Hand-over after my visit to the clearance contractor. They deal with suspect packages at stations and airports, and they build and repair their field equipment in their own workshop. They want a wheeled, remote-controlled bomb disposal robot that carries two disruptors and a sighting camera on an arm, so that nobody has to walk up to the device. They would take 20 a year.

**Getting there**
- Passes a door 700 mm clear.
- Rides in a van bay 1,100 mm long, antennas up.
- The van's hoist allows 58 kg with the tools on.
- Drives at 0.7 m/s, climbs a 15° ramp and clears 80 mm.
- Works two hours on a charge.

**At the target**
- Head payload is 6 kg, tools included.
- The tools are the supplier's certified units: 46 mm barrel, 66 mm breech, 2 kg each, 30 Ns of recoil a shot. They come with their own 24 V control unit. We fit inert dummies.
- With the tools about 400 mm up, the muzzles reach 550 mm ahead of the front wheels.
- The tools aim level at any height from 250 to 750 mm.

**Safety and upkeep**
- 24 V supply; IP54 to IEC 60529.
- A stop button outside cuts drives and tools. So does a lost radio link.
- With flat batteries, one person with a cordless drill can fold the robot up and push it away.
- A damaged tool end is exchanged in the field with hand tools and no soldering.

**Money**
Build cost should stay under 18,000 euros without the tools. They will not pay for tooling.

Our own shop does machining, welding, printing, sheet work and assembly. Our regular suppliers cover castings, mouldings, gears, forgings, extrusions, circuit boards, springs and coating.

The designer's answer:

## Loads that follow from the brief

With its 6 kg payload the head comes to 12.5 kg, centred about 0.70 m from the shoulder when the arm is level. The upper arm adds 10 kg at about 0.3 m. The shoulder must hold 9.81 × (12.5 × 0.70 + 10 × 0.3) = 115 Nm. The wrist sees the head at 0.20 m, so 25 Nm.

The loaded robot weighs about 68.5 kg. A 15° ramp takes about 175 N, plus some 20 N of rolling drag. A shot puts 30 Ns into 2.15 kg of sliding tool: 30² / (2 × 2.15) = 209 J.

## Turning inside a 700 mm door

Steered front wheels lose. A wheel 280 mm across and 90 wide, swung by 30°, needs 218 mm of width, so a 590 mm robot would grow to about 714 while turning. The wheels therefore stay fixed and the robot skid-steers. It is 590 mm over the hubs, and the splayed video antenna makes that about 597.

One 200 W worm gearmotor per side drives the rear axle, and a 06B chain drives the front one. Two more gearmotors would add 6.1 kg; the chains and their four sprockets weigh 1.8 kg. At a rated 18 Nm a side, the push is 2 × 18 / 0.14 = 257 N against the 195 N needed. Turning on the spot asks more: with a friction of 0.7, 670 N × 0.7 × 0.245 / 0.496 × 0.14 = 32 Nm a side. That is within a tenth of the 35 Nm peak, on a guessed friction, so turning has to be tested with full payload on a grippy floor. If it stalls, the gearboxes must go from 50:1 to 60:1, which still gives 0.73 m/s. If a front wheel takes the whole 35 Nm peak, its chain pulls 35 / 0.0289 = 1.2 kN, about a seventh of its breaking load. Each 20 mm axle runs in two sealed 6004 bearings. Half the robot on one wheel bends it at 23 MPa (336 N × 53 mm / 785 mm³).

The front housings slide 11 mm in slots to tension the chains. The 280 mm wheels put the floor at 96 mm, and its lowest screw heads at about 93.

## Reaching forward without falling on the nose

A single boom long enough for the reach would point some 26° upward with its muzzles at 750 mm, so the arm has two links: 500 mm to the wrist and 438 mm to the forearm's tip. A turret is left out, because the wheels already turn the robot.

For travel the shoulder goes back to 161.5° and the wrist to −160°. The head then rides over the deck and looks ahead. Left forward, the arm would make the robot too long for the van.

Two lead batteries, 10.6 kg together, are centred some 50 mm behind the rear axle as counterweight. Lithium would weigh about half, but it costs more and takes that mass from the end that needs it.

## A shoulder driven from below

The gearmotor lies low in the hull. It gives 75 Nm, which is not enough by itself, so a 12 to 24 tooth 08B chain doubles it to a rated 140 Nm after losses. That pulls the chain with 140 / 0.0487 = 2.9 kN, a sixth of its breaking load. Worm and brake hold the arm without power.

The 30 mm C45 shaft turns in two 6006 bearings. Two solid 8 mm pins carry the torque into the arm. At the 200 Nm peak they shear at 66 MPa, or 133 if one takes it all.

The arm is two 50 × 42 mm tubes, 164 mm apart. One tool fired alone pushes 63 mm off centre, and the pair takes that as 3.7 kN in the nearer tube and 0.5 kN in the other. The full 140 Nm, shared by both tubes, gives 25 MPa at the thread relief, their thinnest section.

## A wrist that gives way

A 40 W planetary motor sits inside the left tube. A 1:1 spur pair leads down to a bought worm set of 30:1, for a rated 40 Nm against the 25 needed. The worm's lead angle of 5.7° is too steep to rely on, so a brake holds the aim. A torque limiter slips at 70 Nm, so a shot or a knock turns the head before it strips the bronze wheel.

## Taking the shot

Each tool slides 50 mm in its cradle against two 120 J dampers. The force is 209 J / 0.05 m = 4.2 kN for about 7 ms. It enters the forearm at a turned shoulder, at 26 MPa, so no clamp has to hold it by friction.

With the wrist folded far back, the left breech would strike the wrist drive. The tools therefore have power only from −75° of wrist upward.

## Twenty hulls a year without tooling

A cast hull would need patterns, and a moulded one a mould; the cost aim rules out both. The hull is 5052 sheet, laser-cut, bent and TIG-welded: it takes tight bends and welds well. Skins are 3 mm and the cheeks' inner walls 5 mm. Welding pulls sheet out of line, so the shoulder's seats are cut undersize and bored in line afterwards.

Most round parts and housings are turned or milled from 6061. Shafts are C45. Wheels, chains, gearmotors, worm set, limiter, dampers, bearings and switches are bought.

## Power, stopping and leads

Two 12 V, 17 Ah batteries in series feed a 40 A fuse, a key isolator and a contactor. The stop button and the radio watchdog sit in series in the contactor's coil circuit. Either one cuts the drives, sets the brakes and takes power from the tool unit. That unit also needs its own arming key.

Leads enter the arm through the bored shoulder shaft and run inside the tubes. They part at four plugs where the arm comes apart, and no plug fits another lead's socket.

## Building and mending it

The welded hull is coated, then takes axle units, shoulder motor, drive chains and traction drives. The arm's root half is lowered in and its shaft pushed through from the left. The wrist half is built and wired on the bench. It plugs straight into both sleeves, and two knurled collars draw it home, so nothing twists the leads. Electronics, wheels, tools and batteries follow, and the deck cover closes the hull.

With flat batteries, a plug in the chin gives access to the shoulder motor's end. A 6 mm key in a drill lifts the brake and winds the arm. Under the deck cover, a lever on each traction gearbox frees the wheels.

## Check against the brief

- **Door:** met, 597 of 700 mm.
- **Van bay:** met, about 940 mm from front tyres to the raked antenna's tip, in a bay of 1,100.
- **Mass:** missed. The pieces add up to about 66.5 kg (hull 45.9, upper arm 10.1, head with tools 10.5) against 58. Lithium batteries must save about 5.3 kg, and the hull and drives the other 3.2 plus whatever the changes to shoulder and wrist add; the balance then has to be worked out again, as the rear gets lighter.
- **Speed:** met, 60 rpm on 280 mm wheels is 0.88 m/s, above the 0.7 asked.
- **Ramp:** met for push. Tipping in the travel pose is estimated at 23° and is to be tested.
- **Clearance:** met, 93 mm against 80.
- **Two hours:** to be tested. The batteries' 408 Wh hold for a slow discharge; over two hours lead gives about 70% of that, or some 140 W on average.
- **Payload:** met with the arm level, its worst place: 115 of 140 Nm and 25 of 40 Nm.
- **Tools' fit:** the cradles are bored 46 mm, and a 66 mm breech clears the forearm by 31 mm. Inert dummies stand in, so the supplier's own units have still to be tried.
- **Reach:** met, 656 mm ahead of the tyres for a need of 550.
- **Level aim:** met as geometry, from 192 to 886 mm, which spans 250 to 750.
- **Recoil:** missed, with the arm raised, lowered or level. The dampers take 240 J against 209. But a left-hand shot and the worm's reaction together load the left wrist bearing with about 6.7 kN, above its static rating of 5 kN. With the arm raised to 75° the thrust acts across it: 4.2 kN × 0.48 m is 2 kNm at the shoulder, ten times its drive's peak. The left wrist bearing must become a 6206, rated 11.2 kN, as no damper brakes quite evenly, and the shoulder needs a torque limiter set between 140 and 200 Nm, so that the arm gives way. Room for both has still to be made, and until both are tested, no shot is to be fired.
- **24 V:** met, two 12 V batteries in series.
- **IP54, stop and field exchange:** provided for, to be tested.
- **Hand recovery:** missed in part. The shoulder can be wound and the wheels freed, but the wrist has no hand drive, so the head has to be forced round against the limiter's 70 Nm. The wrist must get a hand drive that a drill reaches from outside, which has still to be worked out.
- **Cost:** not costed; parts and work must be priced against the 18,000 euros before release. Sheet hull, two traction motors and bought drives serve it. Lithium batteries work against it.

The main trade-off is balance. With the arm forward and loaded, the robot is estimated to tip at 0.33 g, so the controller lets it only creep. A hard stop or a kerb in that pose would put it on its nose. With the arm forward, short of 120° of shoulder, the controller must therefore allow only turning on the spot and backing away at a creep, on level ground, and bar driving ahead until the operator has folded the arm back. So far it only limits speed and ramps by pose and tilt. Flange sealant at the front housings must also be renewed whenever a drive chain is tensioned.

Not yet in the model that follows, and all holding up its release:
- the weight saving
- the wrist bearing and shoulder limiter
- the wrist's hand drive
- the controller's bar on driving ahead with the arm forward

design.py (build123d, millimetres) builds the pieces and their assembly, and ends with product, the parts list, where each made piece names the folder of its shop programs. Its other words: bodies: what moves as one, the first standing still; joins: how the copies of a body hold; joints: a tree, each at 0 in the pose drawn; holds_by: the pair that keeps a setting, or hand, or load; stops: copies that meet at the end of a range; couples: gears, screws, belts and cables; rolls: how it runs on the floor; cables: drawn only; order: each copy with the way it comes from, and how far; show: about six seconds of the product at work; along: threaded on before the wire is fixed; yearly: how many are made in a year; spec: the ratings, loads, sizes and flows of such a product; drives: what moves each axis; tools: tool points with their payload. Part 1 of 5:

FILE: design.py
"""Bomb disposal robot: a skid-steered four-wheeler with a twin-tube arm, a forearm and an inert tool head."""

from functools import cache
from math import acos, atan, atan2, cos, degrees, dist, pi, radians, sin, sqrt, tan

from build123d import *

# x points to the robot's left, -y forward and z up. Pairs of numbers on the hull are (y, z).
LEFT, RIGHT = 1, -1
SIDES = (LEFT, RIGHT)

# Hull
HULL_HALF, BAY_HALF = 190, 124
PLATE, CHEEK_PLATE, RIM_PLATE, SHEET = 3, 5, 4, 2  # sheet gauges
LEDGE = RIM_PLATE + PLATE
INSIDE = HULL_HALF - PLATE
CHEEK_IN = BAY_HALF + CHEEK_PLATE
STRAP_X = (CHEEK_IN + INSIDE) / 2
REAR_Y, WAIST_Z, DECK_SLOPE, BAY_SLOPE = 400, 317, 18, 20
CROWN, CROWN_R = (-118, 420), 70
NOSE, NOSE_R = (-290, 334), 12
CHIN = (-345, 160)
BELLY_Z, KEEL_Y = 96, -300  # underside
CHIN_SEAM, WINDING_PORT = 22, 37  # down the chin: where the cheeks' straps end, and the port for winding the arm by hand
FLOOR_Z = BELLY_Z + PLATE
DECK_LENGTH = REAR_Y / cos(radians(DECK_SLOPE))
COVER_HALF, COVER_GAP = 157, 1
HATCH_HALF, HATCH_FROM, HATCH_TO = 146, 16, 409  # opening under the cover, along the deck
COVER_FLANGE, FRONT_SCREW_X, FINGER, BEAM = 22, 30, 5, (28, 18)
GUARD_X, GUARD_T, GUARD_DEPTH, GUARD_BAR, GUARD_TOP, GUARD_FOOT = 100, 8, 48, 14, 420, 196  # bows on the rear wall
STIFFENER_X, STIFFENER_S, STIFFENER_LENGTH, STIFFENER = 138, 213, 366, (15, 25)
REST_S, REST_D, REST_H = 257, 38, 40
LAMP_DROP, BEZEL_D, BEZEL_H, BEZEL_THREAD = 62, 54, 7, 40
LAMP_D, LAMP_LENGTH, LAMP_DIP, BEZEL_LENGTH, BEZEL_FLAT = 19, 30, 22, 14, 18  # lamp and camera look 4.5 degrees under the horizon
BEZEL_FLANGE, BEZEL_BODY, LENS, BEZEL_PIN_R, BEZEL_PIN = (48, 3), 30, (32, 3), 22.5, (2.5, 3)
ACCESS_AT, ACCESS_D, ACCESS_LID_D, ACCESS_BOLT_R = (-240, 279), 96, 124, 55  # hand hole from the bay into the right cheek

# Outriggers, antennas and cable mast
ANTENNA_X, ANTENNA_Y, OUTRIGGER_Z, OUTRIGGER_W, OUTRIGGER_T, OUTRIGGER_TAIL = 267, 303, 429, 40, 20, 342
ANTENNA_THREAD, COMMAND_RAKE, VIDEO_RAKE, VIDEO_SPLAY, GROMMET_Z = 16, 10, 24, 3, 382
OUTRIGGER_SCREWS = [(166, 309), (180, 309)]  # (x, along the deck)
OUTRIGGER_POCKET = (14, 70, 30, 14)  # underneath: from and to, measured from the antenna; width and depth
MAST_X, MAST_Y, MAST_Z, MAST_BEND, MAST_SLOPE, MAST_LENGTH = -174, 60, 348, 58, 15, 336
MAST_BOSS_D, MAST_THREAD, MAST_STUD, MAST_SLEEVE_D = 26, 16, 12, 23
CLIP_REACH, CLIP_EYE_AT, CLIP_EYE_D = 44, 274, 30.5
CLIP_MOUTH = 21.5  # faces the deck's middle
CLIP_TAB, CLIP_SCREWS = 50, [(MAST_X, z) for z in (416, 404)]  # (x, z)

# Wheels
WHEELBASE, TRACK, TYRE_D, TYRE_W = 490, 496, 280, 90
AXLE_Z = TYRE_D / 2
AXLES = [(side, y) for y in (WHEELBASE / 2, -WHEELBASE / 2) for side in SIDES]
TREAD_BLOCKS, TREAD_DEPTH = 36, 5
RIM_D, RIM_W, RIM_RIBS, WASHER_D, WASHER_T = 114, 74, 8, 45, 6
HUB_X, HUB_LENGTH, HUB_D, HUB_FLANGE_D, HUB_NECK, HUB_FLANGE_T, HUB_BOLT_R = 214, 75, 30, 80, 10, 6, 32

# Axle units and traction drives
AXLE_D, AXLE_COLLAR_D, AXLE_TAIL_D = 20, 25, 14
WHEEL_BEARING = (20, 27, 42, 12)  # 6004: bore, inner ring, outside, width
AXLE_END_X, SPROCKET_X, CHAIN_X, BEARING_X, COLLAR_X = 138, 141, 151, 162, 201
HOUSING_X, HOUSING_LENGTH, HOUSING_D, HOUSING_FLANGE, HOUSING_SIZE, HOUSING_BOLTS = 159, 52.5, 52, 10, (86, 62), (70, 46)
HOUSING_CORNER_D, SEAL_X = 98, 204
# To tension a chain, its front housing slides forward in slots and is bolted tight: 22 of chain, which is more than the two links that then come out.
AXLE_SLIDE, AXLE_PLATE = 11, (110, 66)
SPROCKET_KEY, WHEEL_KEY, TAIL_KEY = (150.5, 6, 16), (245, 6, 40), (110, 5, 40)  # x, width, length
DRIVE_CHAIN, DRIVE_TEETH = (9.525, 6.35, 5.72, 8.2), 19  # ISO 606 06B-1: pitch, roller, inner width, plate height
GEARBOX_X, GEARBOX_HALF, GEARBOX_LONG, GEARBOX_RISE, GEARBOX_FOOT, GEARBOX_FEET = 108, 26, 40, 30, 30, (38, 54)
OUTPUT_HALF, OUTPUT_IN = GEARBOX_HALF + 2, GEARBOX_HALF - 4  # toward the batteries the hollow shaft, the axle and its circlip all end inside the gearbox
TORQUE_ARM, TORQUE_ARM_T, BUSH_D, BUSH_NECK, BUSH_SLEEVE, BUSH_WASHER_T = 110, 6, 30, 16, (10, 6.4, 15), 2
WEAR_STRIP = (20, 340, 1)
KNOB_AT, KNOB_D, KNOB_H = (70, 126), 44, 28  # the cap of a port for checking and oiling the chain
PORT_THREAD, PORT_RING, PORT_HOLLOW = 30, (40, 8), 20
EARTH_AT = (108, 132)  # takes the clip of an earthing lead

# Shoulder
SHOULDER, ARM_DROOP, HEAD_LIFT = (-135, 337), 10, 2
DRUM_D, FLANGE_D, FLANGE_X = 80, 108, 117
SHOULDER_BEARING = (30, 38, 55, 13)  # 6006
FLANGE_SPIGOT_D, FLANGE_LENGTH, FLANGE_BOLT_R, FLANGE_LIP, FLANGE_BORE, FACING = 76, 21, 46, 3, 38, 0.5
FLANGE_T = BAY_HALF + FACING - FLANGE_X
BOSS_D, BOSS_X = 40, FLANGE_X - 1.5  # seat of a V-ring VA-40; the drum goes in with 1.5 to spare on each side
KNUCKLE_X, KNUCKLE_FACE, SPIGOT_LENGTH, DRUM_WALL, DOWEL_X, DOWEL_D, SOCKET_DEPTH = 52, 110, 16, 2, 44, 8, 24
DRUM_PLAY, TUBE_TAIL = 0.2, SOCKET_DEPTH - 1  # the shaft alone places knuckles and tubes: neither the drum tube nor an arm tube bottoms
KNUCKLE_HOLE, KNUCKLE_HOLE_R = (16, SPIGOT_LENGTH), 27  # they lighten the spigot
SHAFT_D, SHAFT_BORE, SHAFT_LEFT, SHAFT_RIGHT, SHAFT_STEP = 30, 16, 181, -151, -136
CROSS_HOLE, CROSS_LEAD = SHAFT_D + 0.2, 1.5  # where the shaft passes an arm tube, and the lead-in on its left
LIFT_CHAIN, LIFT_TEETH, PINION_TEETH = (12.7, 8.51, 7.75, 11.8), 24, 12  # ISO 606 08B-1
PINION_AT, LIFT_MOTOR_TILT, LIFT_BOLT_R, LIFT_SPIGOT_D, LIFT_SPIGOT_H = (-55, 210), 8, 37.5, 40, 15
LIFT_WORM, LIFT_LENGTH = (44, -40, -35), 274  # where the worm's and the motor's axis starts in the gearmotor, and its length
LIFT_SLIDE = (-2, 12)  # the gearmotor slides rearward in slots, which takes up 2.5 % of its chain
JACK_LUG, JACK_GAP, JACK_RISE, JACK_LENGTH = (20, 13, 8), 6, 6.5, 30
LIFT_SPROCKET_X, LIFT_CHAIN_X, LIFT_CLIP_X, PINION_X, PINION_CLIP_X = 139, 152, 177, 140, 182
LIFT_KEY, PINION_KEY, LIFT_KEY_ANGLES = (158, 8, 36), (161, 6, 40), (0, 180)  # 74 and 82 MPa at the rated torque
# For travel the arm lies on its rests with the wrist folded right back, so that the head rides over the deck and looks ahead.
SHOULDER_RANGE, WRIST_RANGE = (-25, 161.5), (-160, 90)  # from level, and from straight
SENSOR_R, SENSOR_PITCH, POT_TAB_R, POT_T, POT_FLAT = 33, 0.5, 32, 9, 9.3
SHOULDER_SENSING, WRIST_SENSING = 12, 9  # a limit switch trips this many degrees before its magnet is in line with it
HATCH_R, HATCH_LENGTH, LID_R, LID_FROM = 53, 140, 68, 6  # chain cover on the left cheek
LID_SCREWS = [(a, b) for a in (10, 75, 140) for b in (-61, 61)] + [(201, 0)]

# Upper arm; places along it are measured from the shoulder
ARM_LENGTH, TUBE_X, TUBE_D = 500, 82, 50
TUBE_BORE, TUBE_THREAD, THREAD_LENGTH, ENGAGED = 42, 48, 40, 22  # M48 x 1.5
SLEEVE_FROM, SLEEVE_TO, SLEEVE_D = 185, 330, 54
LOCK_D, LOCK_LENGTH = 64, 36
UNION_THREAD, UNION_BAND, UNION_LIP, BEAD_D, BEAD_T, PLUG_IN, SEAL_SEAT = 60, 12, 5, 58, 5, 45, (50.4, 2)  # the union of the arm's halves, M60 x 1.5
SLEEVE_END = SLEEVE_TO + UNION_LIP + BEAD_T
SPIGOT_AT = SLEEVE_END - PLUG_IN
SQUARE, SQUARE_T, SQUARE_BOLTS, SQUARE_CORNER_D = 56, 6, 44, 74
PILOT_D, PILOT_H = 46, 2
ROOT_AT = 83
DISC_T, DISC_R, DISC_ANGLES = 4, 12, {"tools": 90, "camera": 195, "sensors": 345}  # sockets in the right wrist tube's mouth
SOCKET_SIZE = {"tools": 8, "camera": 12, "sensors": 12, "motor": 12}  # the tools' lead alone has M8 plugs, and each M12 has a coding of its own
COIL_R, COIL_FROM, COIL_PITCH, COIL_TURNS = 16, 70, 40, 3  # the leads' service loops in the root tubes, some 205 longer than the straight way
BRIDGE_AT, BRIDGE_LENGTH, BRIDGE_W, BRIDGE_T, BRIDGE_SCREWS = 240, 76, 64, 4, (41, 60)

# Wrist; places along the head are measured from the wrist
WRIST_D, WRIST_IN, WRIST_OUT, CAP_T, CAP_SCREWS = 104, 51, 134, 4, (48, 35)
WRIST_HUB_D, WRIST_HUB_HALF = 108, 50
HUB_WEB, HUB_SPOKE, HUB_BLOCK, SPOKE_ANGLE = 6, 10, 62, 20
WRIST_LENGTH = WRIST_OUT - WRIST_IN
RECESS_D, RECESS_H, CAVITY_D, CAVITY_FLOOR, WRIST_SOCKET = 99, 3, 47, 15, 25
SENSOR_LOBES = [(90, 34), (180, 22), (270, 34)]  # (angle, width)
WORM_CAVITY_D, WORM_CAP_R, WORM_CAP_DISH, WORM_BOSS_HALF = 84, 45.5, 3.5, 22
PAD, CASE_DEPTH, CASE_T, CASE_HALF, CASE_R, MOTOR_BOLT_R, MOTOR_PILOT, MOTOR_LENGTH = 53, 14, 20, 30, 27, 14.5, 20, 150
WORM_MODULE, WORM_PITCH_D, WHEEL_TEETH, WHEEL_W, WHEEL_BACKLASH = 2.5, 25, 30, 18, 0.15  # 66 MPa at the tooth's root at the rated torque
SPUR_MODULE, SPUR_TEETH, SPUR_W, SPUR_HUB, SPUR_HUB_R, SPUR_BORE, SPUR_BACKLASH = 1.25, 40, 6, 6, 9, 10, 0.1
SPUR_LENGTH, CLIP_ROOM = SPUR_HUB + SPUR_W, (20, 3)
WHEEL_PITCH_R = WORM_MODULE * WHEEL_TEETH / 2
WORM_DROP = WHEEL_PITCH_R + WORM_PITCH_D / 2
LEAD_ANGLE = degrees(atan(WORM_MODULE / WORM_PITCH_D))
LIMITER_D, LIMITER_HUB, LIMITER_FLANGE, LIMITER_LENGTH = 71, 36, 6, 52
CONE_D, CONE_ANGLE, CONE_LENGTH, LIMITER_NUT = 54, 20, 7, (50, 16)
LIMITER_X = TUBE_X - WHEEL_W / 2 - LIMITER_FLANGE
NUT_BORE, SPANNER_R, SPANNER_HOLE = 24, 14.5, (3, 5)
WORM_TIP, WORM_ROOT = WORM_PITCH_D / 2 + WORM_MODULE, WORM_PITCH_D / 2 - 1.25 * WORM_MODULE
WORM_LEAD = pi * WORM_MODULE
WORM_BEARING = (12, 18, 32, 10)  # 7201 angular contact
WORM_HALF, WORM_NECK, WORM_GROOVE, WORM_START = 18, 26, 1.8, 3.3
WRIST_SHAFT, WRIST_BORE, WRIST_DOWEL_X, PUNCH_D, WRIST_KEY = (-76, 123), 12, 36, 7, (93, 6, 40)
CASE_DOWEL, CASE_DOWELS = (4, 16), [(side * 24, -30) for side in SIDES]  # they hold the spur gears' centres within 0.06
CASE_AT = ARM_LENGTH - PAD - CASE_T
GEAR_Z = CASE_T - CASE_DEPTH + 1
WORM_GEAR_Z = GEAR_Z - CASE_T - PAD
SPUR_KEY = (SPUR_LENGTH / 2, 3, SPUR_LENGTH)
FLANGED_LENGTH, ROOT_LENGTH = CASE_AT - SPIGOT_AT, SLEEVE_FROM + ENGAGED - ROOT_AT

# Head
FOREARM_D, FOREARM_TO, COUPLING_TO, FOREARM_TIP = 54, 360, 398, 438
FOREARM_FROM, FOREARM_BORE, FOREARM_SCREW, NOSE_THREAD, CAP_THREAD, COUPLING_BORE = 22, 46, 36, 18, 42, 40.4
TOOL_X, TOOL_UP, BARREL_D, BREECH_D = 63, 66, 46, 66
BREECH_FROM, BREECH_TO, YOKE_AT, YOKE_T, MUZZLE_D, ROD_X = 102, 162, 346, 10, 36, 43
CRADLE_AT, CRADLE_LENGTH, CRADLE_HALF, CRADLE_FOOT, CRADLE_TOP = 240, 50, 52, 32, 34
PAD_HALF, LEDGE_HALF, LEDGE_UP, WING_EDGE, SEAM_X, SEAM_DEPTH, NOTCH_D, OIL_HOLE_Z, ROD_D = 12, 20, 23, 13, 37, 0.6, 5, -17, 6
# The mount is rated for a recoil of 30 Ns: 210 J on the slide's 2.15 kg, or 4.2 kN over its stroke. The head then kicks up some 2 degrees on the wrist's limiter.
RECOIL, DAMPER_D, DAMPER_NOSE, STOP_D, STOP_THREAD = 50, 14, 12, 18, 14
WAIST_D, CRADLE_DOWEL = 52, (5, 16)  # the carrier sits between two shoulders of the forearm, and each cradle on two dowels
CARRIER_HALF, WING_T, SADDLE_HALF, CLAMP_X, CRADLE_SCREW_X, HEAD_SCREW_PITCH = 104, 12, 41, 35, 16, 28
NOSE_BORE, NOSE_WALL, CLAMP_H, CLAMP_GRIP = 32, 8, 34, 15
CARRIER_TOP = TOOL_UP - CRADLE_FOOT
RIB_HALF, RIB_TOP, PLUG_UPS, PLUG_LENGTH = 10, 93, {"tools": 60, "camera": 82}, 44
CAMERA_W, CAMERA_H, CAMERA_L, CAMERA_UNDERCUT = 135, 60, 243, 48
CAMERA_PITCH = 5
CAMERA_SHEET, CAMERA_FIXINGS, CAMERA_SCREW_DROP, FRAME_T, FRAME_LENGTH = 1.5, (-52, -80), 30, 4, 80
BRACKET_X, BRACKET_SCREW_X, BRACKET_RISE, BRACKET_T = 122, 96, 65, 6

# Batteries and electrics
BATTERY, BATTERY_Y = (76, 181, 167), 298.5
BATTERY_PAD, STRAP_Y, STRAP_STUD_X = 2, 320, 92
STRAP_PAD, STRAP_GAP, TRAY_WALL, TRAY_WALL_Y, TRAY_WINDOW = 6, 4, (84, 56), 256, (40, 130)
BATTERY_Z = FLOOR_Z + SHEET + BATTERY_PAD
BULKHEAD_YS, BULKHEAD_HALF, BULKHEAD_H, BULKHEAD_LIP, BULKHEAD_STUD_X, MOUNT_X = (55, 165), 66, 98, 24, 24, 48
MOUNT_H, TRAY_Y, TRAY_SIZE = 15, 110, (264, 176)
TRAY_Z = FLOOR_Z + BULKHEAD_H + MOUNT_H + SHEET
BOARD_AT, BOARD_SIZE, BOARD_HOLES, BOARD_T, BOARD_RISE = (0, 64), (180, 72), (170, 62), 1.6, 8
DRIVER_AT, DRIVER_HOLES = [(92, 150), (-92, 150)], (64, 78)
MODEM_AT, VIDEO_AT, RADIO_HOLES = (-23, 152), (23, 152), 76
CONTACTOR_AT, TOOL_UNIT_AT, POCKET_STUDS = (135, 342), (-135, 342), 80
STOP_AT, ISOLATOR_AT, FUSE_AT, CHARGE_AT = (-130, 375), (130, 375), (130, 305), (-163, 238)  # (x, z) on the rear wall
CONTROL_FUSE_AT, ARMING_AT, VENTS_AT = (130, 235), (-130, 305), [(163, 402), (-122, 190)]
PANEL, PANEL_THREAD = [STOP_AT, ISOLATOR_AT, FUSE_AT, CHARGE_AT, CONTROL_FUSE_AT, ARMING_AT, *VENTS_AT], 22
BOARD_PLUGS = {"tether": (-70, 29), "tools": (-52, 29), "key": (-38, 29), "traction": (-25, 29), "modem": (-9, 29), "video": (10, 29), "arm": (28, 29), "stop": (48, 29), "supply": (70, 29),
               "right motor": (-70, -29), "driving camera": (-51, -29), "head camera": (-31, -29), "shoulder": (-10, -29), "wrist": (12, -29), "lift brake": (30, -29), "wrist brake": (44, -29),
               "lamp": (57, -29), "left motor": (71, -29)}

# Standard fasteners by thread: pitch, clearance hole, cap head, button head, countersink, key, nut
PITCH = {3: 0.5, 4: 0.7, 5: 0.8, 6: 1, 8: 1.25}
CLEAR = {3: 3.4, 4: 4.5, 5: 5.5, 6: 6.6, 8: 9}
CAP_HEAD = {3: 5.5, 4: 7, 5: 8.5, 6: 10, 8: 13}
BUTTON_HEAD = {3: 5.7, 4: 7.6, 5: 9.5, 6: 10.5, 8: 14}
SUNK_HEAD = {3: 6.72, 4: 9, 5: 11.2, 8: 18}
CAP_KEY, LOW_HEAD_KEY, SET_KEY = {3: 2.5, 4: 3, 5: 4, 6: 5, 8: 6}, {3: 2, 4: 2.5, 5: 3, 6: 4, 8: 5}, {4: 2, 5: 2.5, 6: 3}
LOCK_NUT = {5: (8, 4.7, 6.2), 6: (10, 5.2, 7), 8: (13, 6.8, 9.2)}
CLINCH = {4: (5.4, 7.9)}
FINE = 1.5  # pitch of the tube, bezel and panel threads

# Hidden details
DEPTH = {"outrigger": 9.5, "axle": 17, "potentiometer": 7.5, "bridge": 7.5, "cap": 10.5, "worm cap": 7, "case": 11, "nut": 12.5, "guard": 10, "clamp": 12, "cradle": 9.5, "socket": 12, "dowel": 9}  # of blind holes
SEAT_FIT = 0.02  # bearing seats in aluminium are N7
DOWEL_SLIP = 0.05  # a pair of dowels is pressed into one piece, and the other's holes are reamed this much over
GASKET_T, FOAM_T, MAGNET_SEAT, COUNTERBORE, TUBE_GRIP, NUT_THREAD = 1, 3, (6.1, 3), 11, 6, 36
LIP_BORE, WORM_POCKET, TUBE_WAY, HUB_WAY, HEAD_WAY = 36, 24, 30, 16, 14


# Places

def at(origin, z_dir=(0, 0, 1), x_dir=None):
    """A place with its z axis along z_dir."""
    return Location(Plane(origin, x_dir=x_dir, z_dir=z_dir))


def slope(angle):
    return tan(radians(angle))


def polar(radius, angle):
    return radius * cos(radians(angle)), radius * sin(radians(angle))


def grid(width, height):
    return [(x * width / 2, y * height / 2) for x in (-1, 1) for y in (-1, 1)]


def diagonals(radius):
    return [polar(radius, 45 + 90 * k) for k in range(4)]


def toward(a, b, length):
    """The point that lies so far from a on the way to b."""
    return tuple(p + (q - p) * length / dist(a, b) for p, q in zip(a, b))


def deck_z(y, below=0):
    return WAIST_Z + y * slope(DECK_SLOPE) - below / cos(radians(DECK_SLOPE))


def bay_z(y, below=0):
    return CHIN[1] + (y - CHIN[0]) * slope(BAY_SLOPE) - below / cos(radians(BAY_SLOPE))


def hull_side(side, x, point):
    """On a cross axis of the hull: z outward, x rearward."""
    return at((side * x, *point), (side, 0, 0), (0, 1, 0))


def axle(which, x):
    side, y = which
    return hull_side(side, x, (y, AXLE_Z))


def across(frame, side, x):
    """On the cross axis of an arm frame: z outward, x toward the hull."""
    return frame * at((side * x, 0, 0), (side, 0, 0), (0, 0, -1))


def lamp_place(side):
    return at((side * STRAP_X, *toward(NOSE, CHIN, LAMP_DROP)), (0, CHIN[1] - NOSE[1], NOSE[0] - CHIN[0]), (1, 0, 0))


def rear_wall(point, inward=0):
    return at((point[0], REAR_Y - inward, point[1]), (0, 1, 0), (1, 0, 0))


DECK = Pos(0, 0, WAIST_Z) * Rot(DECK_SLOPE, 0, 0)  # y up the slope
ARM = Pos(0, *SHOULDER) * Rot(90 + ARM_DROOP, 0, 0)  # y up, z along the arm
WRIST = ARM * Pos(0, 0, ARM_LENGTH)
HEAD = WRIST * Rot(-HEAD_LIFT, 0, 0)
WORM = WRIST * Pos(TUBE_X, -WORM_DROP, 0)
CHAIN_ANGLE = degrees(atan2(PINION_AT[1] - SHOULDER[1], PINION_AT[0] - SHOULDER[0]))
CHAIN_LINE = Pos(*SHOULDER) * Rot(0, 0, CHAIN_ANGLE)  # in the side view, x toward the pinion
BRACKET = HEAD * Pos(BRACKET_X, CARRIER_TOP - WING_T - BRACKET_T, CRADLE_AT)
BRACKET_FACE = Pos(0, BRACKET_RISE, 0) * Rot(CAMERA_PITCH, 0, 0)
CAMERA = BRACKET * BRACKET_FACE * Pos(CAMERA_W / 2, CAMERA_SCREW_DROP, -sum(CAMERA_FIXINGS) / 2)  # top front edge
MAST_LINE = Pos(0, MAST_BEND, 0) * Rot(MAST_SLOPE - 90, 0, 0) * Pos(0, -MAST_BEND, 0)  # where its straight part starts
MAST = Pos(MAST_X, MAST_Y, MAST_Z)
VIDEO_LEAN = Rot(-VIDEO_RAKE, VIDEO_SPLAY, 0)
LAMP_SEAT = Pos(0, -1, -4.5) * Rot(LAMP_DIP, 0, 0)  # in the bezel, at the face of the lamp or camera
KEEL = (KEEL_Y, BELLY_Z)
WINDING = at((BAY_HALF + LIFT_WORM[2], *toward(CHIN, KEEL, WINDING_PORT)), (0, KEEL[1] - CHIN[1], CHIN[0] - KEEL[0]), (1, 0, 0))  # on the chin, in line with the shoulder's motor
CLIP = Pos(MAST_X, REAR_Y, deck_z(REAR_Y))
UP, DOWN, FLIP = (0, 0, 1), (0, 0, -1), Rot(180, 0, 0)
LOW = (Align.CENTER, Align.CENTER, Align.MIN)
HIGH = (Align.CENTER, Align.CENTER, Align.MAX)


# Sketches and features that many pieces share

def profile(*corners, plane=Plane.XY):
    """A closed outline. A third number rounds that corner, or chamfers it if it is negative."""
    points = [c[:2] for c in corners]
    area = sum(a[0] * b[1] - a[1] * b[0] for a, b in zip(points, points[1:] + points[:1]))
    with BuildSketch(plane) as sketch:
        Polygon(*(points if area > 0 else points[::-1]), align=None)
        for u, v, size in (c for c in corners if len(c) == 3):
            corner = sketch.vertices().sort_by_distance((u, v, 0))[0]
            fillet(corner, size) if size > 0 else chamfer(corner, -size)
    return sketch.sketch


def symmetric(*half):
    return profile(*half, *[(-x, *rest) for x, *rest in half[::-1]])


def half_section(*corners):
    """The (radius, z) outline of a round piece."""
    return profile(*corners, plane=Plane.XZ)


def strip(thickness, *corners, plane=Plane.YZ):
    """The section of a bent sheet that lies left of its corners. A third number is that bend's inside radius."""
    points = [Vector(c[:2]) for c in corners]
    lefts = [(b - a).normalized().rotate(Axis.Z, 90) for a, b in zip(points, points[1:])]
    near, far = [], []
    for corner, point, a, b in zip(corners, points, lefts[:1] + lefts, lefts + lefts[-1:]):
        other = point + (a + b) * (thickness / (1 + a.dot(b)))
        turn, inside = a.cross(b).Z, corner[2] if len(corner) == 3 else thickness
        radii = [(inside + thickness,), (inside,)][::1 if turn > 0 else -1] if abs(turn) > 1e-9 else [(), ()]
        near.append((point.X, point.Y, *radii[0]))
        far.append((other.X, other.Y, *radii[1]))
    return profile(*near, *far[::-1], plane=plane)


def gear_outline(module, teeth, backlash, addendum=1):
    """Involute teeth of 20 degrees, the first one on the x axis."""
    pitch = module * teeth / 2
    base, tip, root = pitch * cos(radians(20)), pitch + addendum * module, pitch - 1.25 * module
    involute = lambda r: tan(acos(base / r)) - acos(base / r)
    half = lambda r: degrees(pi / 2 / teeth - backlash / 2 / pitch + involute(pitch) - involute(max(r, base)))
    low = max(base, root) + 0.05
    flank = (low, (2 * low + tip) / 3, tip)
    with BuildSketch() as sketch:
        with BuildLine():
            for middle in (360 * k / teeth for k in range(teeth)):
                for way in (-1, 1):
                    Line(polar(root, middle + way * half(low)), polar(low, middle + way * half(low)))
                    ThreePointArc(*[polar(r, middle + way * half(r)) for r in flank])
                ThreePointArc(*[polar(tip, middle + way * half(tip)) for way in (-1, 0, 1)])
                ThreePointArc(*[polar(root, middle + a) for a in (half(low), 180 / teeth, 360 / teeth - half(low))])
        make_face()
    return sketch.sketch


class Bore(BasePartObject):
    """A hole from the face down."""

    def __init__(self, diameter, depth):
        super().__init__(Solid.make_cylinder(diameter / 2, depth, Plane.XY.offset(-depth)), mode=Mode.SUBTRACT)


class TappedHole(BasePartObject):
    """A blind thread from the face down, with two pitches of tapping hole under it."""

    def __init__(self, size, depth, pitch=None):
        pitch = pitch or PITCH[size]
        thread = Solid.make_cylinder(size / 2, depth, Plane.XY.offset(-depth))
        core = Solid.make_cylinder((size - pitch) / 2, 2 * pitch, Plane.XY.offset(-depth - 2 * pitch))
        super().__init__(thread.fuse(core), mode=Mode.SUBTRACT)


def key_sizes(width):
    """DIN 6885: the key's height, its seat's depth in the shaft, and how far the keyway stands beyond the bore."""
    return {3: (3, 1.8, 1.4), 5: (5, 3, 2.3), 6: (6, 3.5, 2.8), 8: (7, 4, 3.3)}[width]


def key_place(shaft_d, key, start=0):
    """The floor of a key's seat on the +x side of a shaft along z."""
    return at((shaft_d / 2 - key_sizes(key[1])[1], 0, key[0] - start), (1, 0, 0), UP)


def key_seat(shaft_d, key, start=0):
    with BuildSketch(Plane(key_place(shaft_d, key, start))) as sketch:
        SlotOverall(key[2], key[1])
    return sketch.sketch


def keyed_bore(bore, width):
    with BuildSketch() as sketch:
        Circle(bore / 2)
        Rectangle(bore / 2 + key_sizes(width)[2], width, align=(Align.MIN, Align.CENTER))
    return sketch.sketch


def pitch_radius(chain, teeth):
    return chain[0] / 2 / sin(pi / teeth)


# Hull weldment

def cheek_outline():
    return [(0, WAIST_Z), (*CROWN, CROWN_R), (*NOSE, NOSE_R), CHIN]


def side_wall(side):
    with BuildPart() as wall:
        extrude(profile(*cheek_outline(), (*KEEL, 2 * PLATE), (REAR_Y, BELLY_Z, 2 * PLATE), (REAR_Y, deck_z(REAR_Y))), PLATE)
        with BuildSketch():
            for places, size in (([(0, 0)], HOUSING_D + 0.3), (grid(*HOUSING_BOLTS), CLEAR[8])):
                with Locations([(WHEELBASE / 2 + y, AXLE_Z + z) for y, z in places]):
                    Circle(size / 2)
                with Locations([(y - (WHEELBASE + AXLE_SLIDE) / 2, AXLE_Z + z) for y, z in places]):
                    SlotCenterToCenter(AXLE_SLIDE, size)
            with Locations(KNOB_AT):
                Circle(PORT_THREAD / 2 + 0.5)
            with Locations((ANTENNA_Y, GROMMET_Z)):
                Circle(5)
            if side == LEFT:
                with Locations(CHAIN_LINE):
                    with Locations((HATCH_LENGTH / 2, 0)):
                        SlotCenterToCenter(HATCH_LENGTH, 2 * HATCH_R)
                    with Locations(LID_SCREWS):
                        Circle(CLINCH[4][0] / 2)
            else:
                with Locations(EARTH_AT):
                    Circle(6 / 2)
        extrude(amount=PLATE, mode=Mode.SUBTRACT)
    return wall.part


def make_left_wall():
    return side_wall(LEFT)


def make_right_wall():
    return side_wall(RIGHT)


def floor_studs():
    """Places of the M5 clinch studs on the floor: bulkheads, battery strap, contactor and tool unit."""
    feet = [y + way * BULKHEAD_LIP * 0.6 for y, way in zip(BULKHEAD_YS, (1, -1))]
    return ([(side * BULKHEAD_STUD_X, y) for y in feet for side in SIDES] + [(side * STRAP_STUD_X, STRAP_Y) for side in SIDES]
            + [(x, y + way * POCKET_STUDS / 2) for x, y in (CONTACTOR_AT, TOOL_UNIT_AT) for way in (-1, 1)])


def torque_bushes():
    return [(side * GEARBOX_X, WHEELBASE / 2 - TORQUE_ARM) for side in SIDES]


def make_floor_pan():
    """Chin, floor and rear wall in one strip"""
    with BuildPart() as pan:
        extrude(strip(PLATE, toward(CHIN, KEEL, 4), KEEL, (REAR_Y, BELLY_Z), (REAR_Y, deck_z(REAR_Y - PLATE, LEDGE))), INSIDE, both=True)
        for side in SIDES:  # the cheeks' straps come round the chin and butt on it
            extrude(Pos(side * STRAP_X, 0, 0) * strip(PLATE, CHIN, toward(CHIN, KEEL, CHIN_SEAM)), (INSIDE - CHEEK_IN) / 2, both=True, mode=Mode.SUBTRACT)
        with Locations(WINDING):
            Bore(PORT_THREAD + 1, PLATE)
        for places, size in ((torque_bushes(), CLEAR[6]), (floor_studs(), 5)):
            with Locations([(x, y, FLOOR_Z) for x, y in places]):
                Bore(size, PLATE)
        with Locations([rear_wall(p) for p in CLIP_SCREWS]):
            Bore(CLINCH[4][0], PLATE)
        with Locations([rear_wall(p) for p in PANEL]):
            Bore(PANEL_THREAD + 0.3, PLATE)  # IEC 60947 panel hole
    return pan.part


GUARD_SCREW = at((SHEET + COVER_FLANGE / 2 + 2, GUARD_TOP, GUARD_T / 2), (0, 1, 0))


def make_rear_guard():
    """A bow that meets a wall or sill before the switches do; its top takes a screw of the cover. x runs rearward from the wall"""
    middle, bar, depth = (GUARD_TOP + GUARD_FOOT) / 2, GUARD_BAR, GUARD_DEPTH
    nose = depth - COVER_FLANGE - SHEET
    with BuildPart() as guard:
        extrude(profile((0, GUARD_TOP), (depth - nose, GUARD_TOP), (depth, GUARD_TOP - nose, 15), (depth, GUARD_FOOT + nose, 15), (depth - nose, GUARD_FOOT), (0, GUARD_FOOT)), GUARD_T)
        for end, way in ((GUARD_TOP, -1), (GUARD_FOOT, 1)):
            extrude(profile((0, end + way * 18), (depth - bar, end + way * 18, 16), (depth - bar, middle - way * bar / 2, 6), (0, middle - way * bar / 2)), GUARD_T, mode=Mode.SUBTRACT)
        with Locations(GUARD_SCREW):
            TappedHole(4, DEPTH["guard"])
    return guard.part


def make_cheek_strap():
    """The flat in its hole sets the bezel upright"""
    with BuildPart() as strap:
        extrude(strip(PLATE, (0, WAIST_Z), (*CROWN, CROWN_R - PLATE), (*NOSE, NOSE_R - PLATE), CHIN, toward(CHIN, KEEL, CHIN_SEAM)), (INSIDE - CHEEK_IN) / 2, both=True)
        with BuildSketch(Plane(lamp_place(0))):
            Circle(BEZEL_THREAD / 2 + 0.2)
            split(bisect_by=Plane.YZ.offset(BEZEL_FLAT + 0.2), keep=Keep.BOTTOM)
        extrude(amount=-PLATE, mode=Mode.SUBTRACT)
    return strap.part


WAIST_WALL_TOP = deck_z(4.2, LEDGE)


def lift_motor_screws():
    return [Pos(*PINION_AT) * Rot(0, 0, LIFT_MOTOR_TILT) * Pos(*p) for p in diagonals(LIFT_BOLT_R)]


def access_screws():
    return [Pos(*ACCESS_AT) * Pos(*polar(ACCESS_BOLT_R, 12 + 60 * k)) for k in range(6)]


def cheek_blank(side):
    """The inner wall of a cheek, less the shoulder's seat. Its rear edge closes against the deck's rim and frame.
    The left one has a leg, welded to both floors, which carries the shoulder gearmotor against the chain's pull"""
    leg_y, rear, ledge = PINION_AT[0] - 60, SHEET + PLATE, (DECK * Pos(0, 0, -LEDGE)).position
    foot = [(leg_y, bay_z(leg_y, PLATE), 10), (leg_y, FLOOR_Z), (rear, FLOOR_Z)] if side == LEFT else [(rear, bay_z(rear, PLATE))]
    with BuildPart() as wall:
        extrude(profile(*cheek_outline(), (CHIN[0] + 1, bay_z(CHIN[0] + 1, PLATE)), *foot, (rear, deck_z(rear, LEDGE)), (ledge.Y, ledge.Z)), CHEEK_PLATE)
        with BuildSketch():
            with Locations(SHOULDER):
                Circle(FLANGE_SPIGOT_D / 2 - 2)
            if side == LEFT:
                for places, size in (([Pos(*PINION_AT)], LIFT_SPIGOT_D + 0.3), (lift_motor_screws(), CLEAR[6])):
                    with Locations([(place.position.X + sum(LIFT_SLIDE) / 2, place.position.Y) for place in places]):
                        SlotCenterToCenter(LIFT_SLIDE[1] - LIFT_SLIDE[0], size)
            else:
                with Locations(ACCESS_AT):
                    Circle(ACCESS_D / 2)
        extrude(amount=CHEEK_PLATE, mode=Mode.SUBTRACT)
    return wall.part


def shoulder_seat(side):
    """On the face of a cheek's wall that looks into the bay."""
    return Pos(*SHOULDER) * (FLIP if side == LEFT else Pos(0, 0, CHEEK_PLATE))


def cheek_wall(side):
    """Both flanges' seats are bored and faced in line after welding."""
    with BuildPart() as wall:
        add(cheek_blank(side))
        with Locations(shoulder_seat(side)):
            Bore(FLANGE_D + 1, FACING)
            Bore(FLANGE_SPIGOT_D, CHEEK_PLATE)
            with Locations(diagonals(FLANGE_BOLT_R)):
                Bore(5, CHEEK_PLATE)
        if side == RIGHT:
            with Locations([place * FLIP for place in access_screws()]):
                Bore(4, CHEEK_PLATE)
    return wall.part


def make_cheek_wall():
    return cheek_wall(LEFT)


def make_hatch_wall():
    return cheek_wall(RIGHT)


def make_jack_lug():
    """Its screw pushes the shoulder gearmotor along its slots, and holds it there"""
    width, height, thickness = JACK_LUG
    with BuildPart() as lug:
        extrude(symmetric((width / 2, 0), (width / 2, height, 3)), thickness)
        with Locations((0, JACK_RISE, thickness)):
            Bore(6, thickness)
    return lug.part


def make_port_ring():
    """Welded inside the hull, it takes the thread of a cap or plug"""
    outside, length = PORT_RING
    with BuildPart() as ring:
        revolve(half_section((PORT_THREAD / 2, 0), (outside / 2, 0), (outside / 2, length, -0.5), (PORT_THREAD / 2, length)), Axis.Z)
    return ring.part


def front_screws(rise):
    """Of the cover, so far above the bay's floor."""
    y = -COVER_FLANGE / 2 - 2
    return [Pos(side * FRONT_SCREW_X, y, bay_z(y)) * Rot(BAY_SLOPE, 0, 0) * Pos(0, 0, rise) for side in SIDES]


def make_bay_floor():
    with BuildPart() as floor:
        extrude(strip(PLATE, (SHEET, WAIST_WALL_TOP), (SHEET, bay_z(SHEET)), CHIN), BAY_HALF, both=True)
        with Locations(front_screws(0)):
            Bore(CLINCH[4][0], PLATE)
    return floor.part


def deck_holes(side):
    """Holes through one edge of the deck: the outrigger's screws, and on the right the mast's cable."""
    with BuildSketch() as holes:
        with Locations([(side * x, s) for x, s in OUTRIGGER_SCREWS]):
            Circle(CLEAR[4] / 2)
        if side == RIGHT:
            with Locations((MAST_X, MAST_Y / cos(radians(DECK_SLOPE)))):
                Circle(MAST_THREAD / 2 + 1)
    return holes.sketch


def deck_ring(half, start, end):
    """A frame round the deck's opening."""
    with BuildSketch() as ring:
        with Locations((0, (start + end) / 2)):
            Rectangle(2 * half, end - start)
        with Locations((0, (HATCH_FROM + HATCH_TO) / 2)):
            RectangleRounded(2 * HATCH_HALF, HATCH_TO - HATCH_FROM, 12, mode=Mode.SUBTRACT)
    return ring.sketch


def make_deck_frame():
    """The ledge that the cover and its seal lie on"""
    with BuildPart() as frame:
        extrude(deck_ring(INSIDE, 0, DECK_LENGTH - 2.5), PLATE)
        Box(2 * BAY_HALF, 2 * SHEET, PLATE, align=LOW, mode=Mode.SUBTRACT)  # for the cover's front lip
        for side in SIDES:
            extrude(deck_holes(side), PLATE, mode=Mode.SUBTRACT)
    return frame.part


def deck_rim(side):
    """Its finger closes the gutter between the cheek's strap and the deck's frame."""
    inner, end = side * (COVER_HALF + COVER_GAP), DECK_LENGTH - 1.5
    with BuildPart() as rim:
        extrude(profile((side * BAY_HALF, 0), (side * INSIDE, 0), (side * INSIDE, end), (inner, end), (inner, FINGER), (side * BAY_HALF, FINGER)), RIM_PLATE)
        extrude(deck_holes(side), RIM_PLATE, mode=Mode.SUBTRACT)
    return rim.part


def make_left_rim():
    return deck_rim(LEFT)


def make_right_rim():
    return deck_rim(RIGHT)


def make_mast_boss():
    with BuildPart() as boss:
        Cylinder(MAST_BOSS_D / 2, 30, align=HIGH)
        split(bisect_by=Plane(Pos(0, 0, deck_z(MAST_Y) - MAST_Z) * Rot(DECK_SLOPE, 0, 0)))
        Bore(MAST_THREAD, 30)
    return boss.part


def make_battery_tray():
    """Its lips hold the batteries lengthwise, its walls keep them off the gearboxes, and its ears share the strap's studs"""
    half, (length, height) = BATTERY[1] / 2 + 0.5 + SHEET, TRAY_WALL
    with BuildPart() as tray:
        extrude(strip(SHEET, (-half, 24), (-half, 0), (half, 0), (half, 24)), BATTERY[0] - SHEET, both=True)
        extrude(strip(SHEET, (-STRAP_HALF, height), (-STRAP_HALF, 0), (STRAP_HALF, 0), (STRAP_HALF, height), plane=Plane.XZ.offset(BATTERY_Y - TRAY_WALL_Y)), length / 2, both=True)
        with BuildSketch():
            with Locations((0, STRAP_Y - BATTERY_Y)):
                RectangleRounded(2 * STRAP_STUD_X + 20, 30, 3)
        extrude(amount=SHEET)
        with BuildSketch():
            with Locations([(side * BATTERY[0] / 2, 0) for side in SIDES]):
                RectangleRounded(*TRAY_WINDOW, 8)
        extrude(amount=SHEET, mode=Mode.SUBTRACT)
        with Locations([(side * STRAP_STUD_X, STRAP_Y - BATTERY_Y, SHEET) for side in SIDES]):
            Bore(CLEAR[5], SHEET)
    return tray.part


# Covers and fittings of the hull

def rear_screws(rise):
    """Of the cover, so far above the guards."""
    return [Pos(side * GUARD_X, REAR_Y + GUARD_SCREW.position.X, GUARD_TOP + rise) for side in SIDES]


def make_deck_cover():
    """Four screws draw it down on its seal, until its flanges lie on the bay's floor and on the guards"""
    rear, foot = REAR_Y + SHEET, GUARD_TOP + SHEET
    with BuildPart() as cover:
        extrude(strip(SHEET, (rear + COVER_FLANGE, foot), (rear, foot), (rear, deck_z(rear)), (0, WAIST_Z), (0, bay_z(0, -SHEET)), (-COVER_FLANGE, bay_z(-COVER_FLANGE, -SHEET))), COVER_HALF, both=True)
        with Locations([DECK * Pos(side * (BAY_HALF - 2 + 25), FINGER + COVER_GAP - 25, 0) for side in SIDES]):
            Box(50, 50, 70, mode=Mode.SUBTRACT)  # the front lip passes between the cheeks
        with Locations([DECK * Pos(side * TUBE_X, REST_S) for side in SIDES]):
            Bore(CLEAR[8], SHEET)
        with Locations(rear_screws(SHEET) + front_screws(SHEET)):
            Bore(CLEAR[5], SHEET)
    return cover.part


def make_rest_beam():
    """A channel under both rests, which leads the arm's weight to the cover's edges"""
    half, depth = BEAM[0] / 2, BEAM[1]
    with BuildPart() as beam:
        extrude(strip(SHEET, (half, -depth), (half, 0), (-half, 0), (-half, -depth)), STIFFENER_X - STIFFENER[0] - 1, both=True)
        with Locations([(side * TUBE_X, 0) for side in SIDES]):
            Bore(CLEAR[8], SHEET)
    return beam.part


def make_cover_stiffener():
    """An angle under each long edge of the cover, which keeps it flat against its seal"""
    flange, depth = STIFFENER
    with BuildPart() as angle:
        extrude(strip(SHEET, (0, -depth), (0, 0), (-flange, 0), plane=Plane.XZ), STIFFENER_LENGTH / 2, both=True)
    return angle.part


def make_deck_seal():
    """Closed-cell foam, which the cover presses by a third"""
    with BuildPart() as seal:
        extrude(deck_ring(COVER_HALF - 1, FINGER + COVER_GAP, DECK_LENGTH - 3), FOAM_T)
    return seal.part


def chain_lid(thickness, opening):
    with BuildPart() as lid:
        with BuildSketch():
            with Locations(((LID_FROM + HATCH_LENGTH) / 2, 0)):
                SlotCenterToCenter(HATCH_LENGTH - LID_FROM, 2 * LID_R)
            with Locations(LID_SCREWS):
                Circle(CLEAR[4] / 2, mode=Mode.SUBTRACT)
            if opening:
                with Locations((HATCH_LENGTH / 2, 0)):
                    SlotCenterToCenter(HATCH_LENGTH, 2 * HATCH_R, mode=Mode.SUBTRACT)
        extrude(amount=thickness)
    return lid.part


def make_chain_cover():
    return chain_lid(SHEET, opening=False)


def make_chain_gasket():
    return chain_lid(GASKET_T, opening=True)


def access_lid(thickness, opening):
    with BuildPart() as lid:
        Cylinder(ACCESS_LID_D / 2, thickness, align=LOW)
        with Locations([Pos(*ACCESS_AT).inverse() * place for place in access_screws()]):
            Hole(CLEAR[4] / 2)
        if opening:
            Hole(ACCESS_D / 2)
    return lid.part


def make_access_cover():
    return access_lid(SHEET, opening=False)


def make_access_gasket():
    return access_lid(GASKET_T, opening=True)

def outrigger_pocket(side):
    start, end, width, depth = OUTRIGGER_POCKET
    with BuildSketch(Plane.XY.offset(-OUTRIGGER_T)) as pocket:
        with Locations((-side * (start + end) / 2, 0)):
            RectangleRounded(end - start, width, 5)
    return pocket.sketch


def outrigger(side):
    """z = 0 is its top; its sloping seat lies on the deck's rim."""
    inner, wall = side * (COVER_HALF + COVER_GAP - ANTENNA_X), side * (HULL_HALF - 4.5 - ANTENNA_X)
    half, tail = OUTRIGGER_W / 2, OUTRIGGER_TAIL - ANTENNA_Y
    seat = Pos(-side * ANTENNA_X, -ANTENNA_Y, -OUTRIGGER_Z) * DECK
    with BuildPart() as bar:
        with BuildSketch():
            add(profile((0, -half), (inner, -half, 1), (inner, tail, 1), (wall, tail, 1), (wall, half, 4.5), (0, half)))
            Circle(half)
        extrude(amount=-OUTRIGGER_T)
        with Locations(seat * Pos(side * (HULL_HALF + 0.5 - 25), OUTRIGGER_SCREWS[0][1])):
            Box(50, 150, 40, align=HIGH, mode=Mode.SUBTRACT)
        extrude(outrigger_pocket(side), OUTRIGGER_POCKET[3], mode=Mode.SUBTRACT)
        Bore(ANTENNA_THREAD, OUTRIGGER_T)
        with Locations([seat * Pos(side * x, s) * FLIP for x, s in OUTRIGGER_SCREWS]):
            TappedHole(4, DEPTH["outrigger"])
    return bar.part


def make_left_outrigger():
    return outrigger(LEFT)


def make_right_outrigger():
    return outrigger(RIGHT)


BEZEL_SEAT, BEZEL_NOSE = -PLATE - 0.8 * GASKET_T, BEZEL_H - 0.5
LENS_Z = BEZEL_NOSE - LENS[1]


def bezel_blank():
    thread, body, flange, glass, back = BEZEL_THREAD / 2, BEZEL_BODY / 2, BEZEL_FLANGE[0] / 2, LENS[0] / 2, BEZEL_SEAT - BEZEL_FLANGE[1]
    return half_section((0, -BEZEL_LENGTH), (body, -BEZEL_LENGTH, -0.5), (body, back), (flange, back, -0.5), (flange, BEZEL_SEAT), (thread, BEZEL_SEAT), (thread, BEZEL_NOSE, -1),
                        (glass, BEZEL_NOSE), (glass, LENS_Z), (glass - 1.5, LENS_Z), (glass - 1.5, 0), (0, 0))


def make_bezel():
    """It comes through the strap from inside, with its seal on its flange. Its flat keeps it upright, and the seat behind its glass slants down;
    the camera is glued in with its top mark up"""
    with BuildPart() as bezel:
        revolve(bezel_blank(), Axis.Z)
        with Locations((BEZEL_FLAT, 0, BEZEL_SEAT)):
            Box(4, BEZEL_THREAD, BEZEL_NOSE - BEZEL_SEAT, align=(Align.MIN, Align.CENTER, Align.MIN), mode=Mode.SUBTRACT)
        with Locations(LAMP_SEAT):
            Cylinder(LAMP_D / 2, 2 * LAMP_LENGTH, mode=Mode.SUBTRACT)
    return bezel.part


def bezel_pins():
    return [Pos(way * BEZEL_PIN_R, 0, BEZEL_H) for way in (-1, 1)]


def make_bezel_nut():
    """The black ring round a lens. It is tightened from outside, with a pin spanner."""
    rim, thread = BEZEL_D / 2, BEZEL_THREAD / 2
    with BuildPart() as ring:
        revolve(half_section((thread, 0), (rim, 0), (rim, BEZEL_H, 3), (thread, BEZEL_H)), Axis.Z)
        with Locations(bezel_pins()):
            Bore(*BEZEL_PIN)
    return ring.part


def make_mast_clip():
    """It lies on the deck's rim, and its tab hangs over the rear wall. The mast swings out of its mouth with about 30 N"""
    eye, rise, tab = CLIP.inverse() * MAST * MAST_LINE * Pos(0, 0, CLIP_EYE_AT), slope(DECK_SLOPE), 6
    with BuildPart() as clip:
        extrude(profile((-CLIP_REACH, -CLIP_REACH * rise), (0, 0), (0, -CLIP_TAB), (tab, -CLIP_TAB, 2), (tab, tab * rise + 12, 5), (-CLIP_REACH, 12 - CLIP_REACH * rise, 5), plane=Plane.YZ), 13, both=True)
        with Locations(eye):
            Box(14, 30, 18, align=(Align.CENTER, Align.MIN, Align.CENTER))
            add(revolve(half_section((0, -14), (CLIP_EYE_D / 2, -14, 2), (CLIP_EYE_D / 2, 14, 2), (0, 14)), Axis.Z, mode=Mode.PRIVATE))
            Cylinder(MAST_SLEEVE_D / 2 + 0.15, 40, mode=Mode.SUBTRACT)
            add(extrude(profile((0, -CLIP_MOUTH / 2), (6, -CLIP_MOUTH / 2), (16, -15), (16, 15), (6, CLIP_MOUTH / 2), (0, CLIP_MOUTH / 2)), 14, both=True, mode=Mode.PRIVATE), mode=Mode.SUBTRACT)
        with Locations([CLIP.inverse() * rear_wall(p, -tab) for p in CLIP_SCREWS]):
            Bore(CLEAR[4], tab)
    return clip.part


# Inside the hull

STRAP_HALF, STRAP_TOP, STRAP_FOOT, STRAP_W = BATTERY[0] + 1 + SHEET, BATTERY_PAD + BATTERY[2] + STRAP_GAP + SHEET, STRAP_STUD_X + 10, 30


def make_battery_strap():
    half, top, foot = STRAP_HALF, STRAP_TOP, STRAP_FOOT
    with BuildPart() as strap:
        extrude(strip(SHEET, (foot, SHEET), (half, SHEET), (half, top), (-half, top), (-half, SHEET), (-foot, SHEET), plane=Plane.XZ), STRAP_W / 2, both=True)
        with Locations([(side * STRAP_STUD_X, 0, SHEET) for side in SIDES]):
            Bore(CLEAR[5], SHEET)
    return strap.part


def pad(length, thickness):
    with BuildPart() as foam:
        with BuildSketch():
            RectangleRounded(2 * BATTERY[0] - 6, length, 4)
        extrude(amount=thickness)
    return foam.part


def make_battery_pad():
    return pad(BATTERY[1] - 6, BATTERY_PAD)


def make_strap_pad():
    """The strap presses it by a third, with about 200 N."""
    return pad(STRAP_W, STRAP_PAD)


def make_bulkhead():
    with BuildPart() as bulkhead:
        extrude(strip(SHEET, (-BULKHEAD_LIP, BULKHEAD_H - SHEET), (-SHEET / 2, BULKHEAD_H - SHEET), (-SHEET / 2, 0), (BULKHEAD_LIP, 0)), BULKHEAD_HALF, both=True)
        with Locations([(side * BULKHEAD_STUD_X, 0.6 * BULKHEAD_LIP, SHEET) for side in SIDES]):
            Bore(CLEAR[5], SHEET)
        with Locations([(side * MOUNT_X, -0.6 * BULKHEAD_LIP, BULKHEAD_H) for side in SIDES]):
            Bore(CLINCH[4][0], SHEET)
        with Locations([at((side * 30, SHEET / 2, BULKHEAD_H / 2), (0, 1, 0)) for side in SIDES]):
            Bore(44, SHEET)
    return bulkhead.part


def tray_mounts():
    return [(side * MOUNT_X, y - way * BULKHEAD_LIP * 0.6) for y, way in zip(BULKHEAD_YS, (1, -1)) for side in SIDES]


def board_holes():
    return grid(*BOARD_HOLES) + [(0, 0)]


def board_screws():
    return [(BOARD_AT[0] + x, BOARD_AT[1] + y) for x, y in board_holes()]


def unit_screws():
    """Places of the screws that hold both motor drivers and both radios."""
    return ([(u + x, v + y) for u, v in DRIVER_AT for x, y in grid(*DRIVER_HOLES)]
            + [(u, v + way * RADIO_HOLES / 2) for u, v in (MODEM_AT, VIDEO_AT) for way in (-1, 1)])


def make_electronics_tray():
    with BuildPart() as tray:
        with BuildSketch():
            RectangleRounded(*TRAY_SIZE, 6)
            with Locations((0, -TRAY_Y)):
                for places, size in ((tray_mounts(), CLEAR[4]), (board_screws(), 4.2), (unit_screws(), CLINCH[4][0])):
                    with Locations(places):
                        Circle(size / 2, mode=Mode.SUBTRACT)
                with Locations([(side * 42, BOARD_AT[1] + 10) for side in SIDES]):
                    RectangleRounded(62, 42, 8, mode=Mode.SUBTRACT)  # air for the board
        extrude(amount=-SHEET)
    return tray.part


def make_controller_board():
    with BuildPart() as board:
        with BuildSketch():
            Rectangle(*BOARD_SIZE)
            with Locations(board_holes()):
                Circle(1.6, mode=Mode.SUBTRACT)
        extrude(amount=BOARD_T)
    return board.part


# Axle units

HOUSING_FACE = INSIDE - HOUSING_X


def make_axle_plate():
    """Outside the wall it covers a front housing's slots."""
    with BuildPart() as plate:
        with BuildSketch():
            RectangleRounded(*AXLE_PLATE, 10)
            Circle(HOUSING_D / 2 + 0.15, mode=Mode.SUBTRACT)
            with Locations(grid(*HOUSING_BOLTS)):
                Circle(CLEAR[8] / 2, mode=Mode.SUBTRACT)
        extrude(amount=PLATE)
    return plate.part


def make_torque_arm():
    """The gearbox rides on its axle; this arm under it only keeps it from turning. Its fork holds a rubber bush between the floor and a steel washer,
    so that the rubber is pressed either way: 0.8 MPa and under 1 mm at the peak's 318 N."""
    half, heel, eye = GEARBOX_FEET[0] / 2 + 9, GEARBOX_FEET[1] / 2 + 9, BUSH_D / 2 + 1
    with BuildPart() as arm:
        with BuildSketch():
            add(symmetric((half, heel, 6), (half, -heel), (eye + 1, -TORQUE_ARM - eye, 4)))
            RectangleRounded(20, GEARBOX_FEET[1] - 12, 8, mode=Mode.SUBTRACT)
            with Locations(grid(*GEARBOX_FEET)):
                Circle(CLEAR[6] / 2, mode=Mode.SUBTRACT)
            with Locations((0, -TORQUE_ARM)):
                Circle(BUSH_NECK / 2, mode=Mode.SUBTRACT)
                Rectangle(BUSH_NECK - 1, BUSH_D, align=(Align.CENTER, Align.MAX), mode=Mode.SUBTRACT)
        extrude(amount=-TORQUE_ARM_T)
    return arm.part


def axle_housing_blank():
    seat, body, corner, end = (WHEEL_BEARING[2] - SEAT_FIT) / 2, HOUSING_D / 2, HOUSING_CORNER_D / 2, HOUSING_LENGTH
    face, lip, clip = HOUSING_FACE, BEARING_X - HOUSING_X, COLLAR_X - HOUSING_X
    return half_section((LIP_BORE / 2, 0, -0.5), (body, 0, -0.5), (body, face - HOUSING_FLANGE), (corner, face - HOUSING_FLANGE), (corner, face), (body, face), (body, end, -1),
                        (seat, end, -1), (seat, clip + 1.85), (22.25, clip + 1.85), (22.25, clip), (seat, clip), (seat, lip), (LIP_BORE / 2, lip))


def make_axle_housing():
    """Bolted to the wall metal to metal, with flange sealant."""
    with BuildPart() as housing:
        revolve(axle_housing_blank(), Axis.Z)
        Box(*HOUSING_SIZE, HOUSING_LENGTH, align=LOW, mode=Mode.INTERSECT)
        with Locations([(x, y, HOUSING_FACE) for x, y in grid(*HOUSING_BOLTS)]):
            Bore(8, HOUSING_FLANGE)
    return housing.part
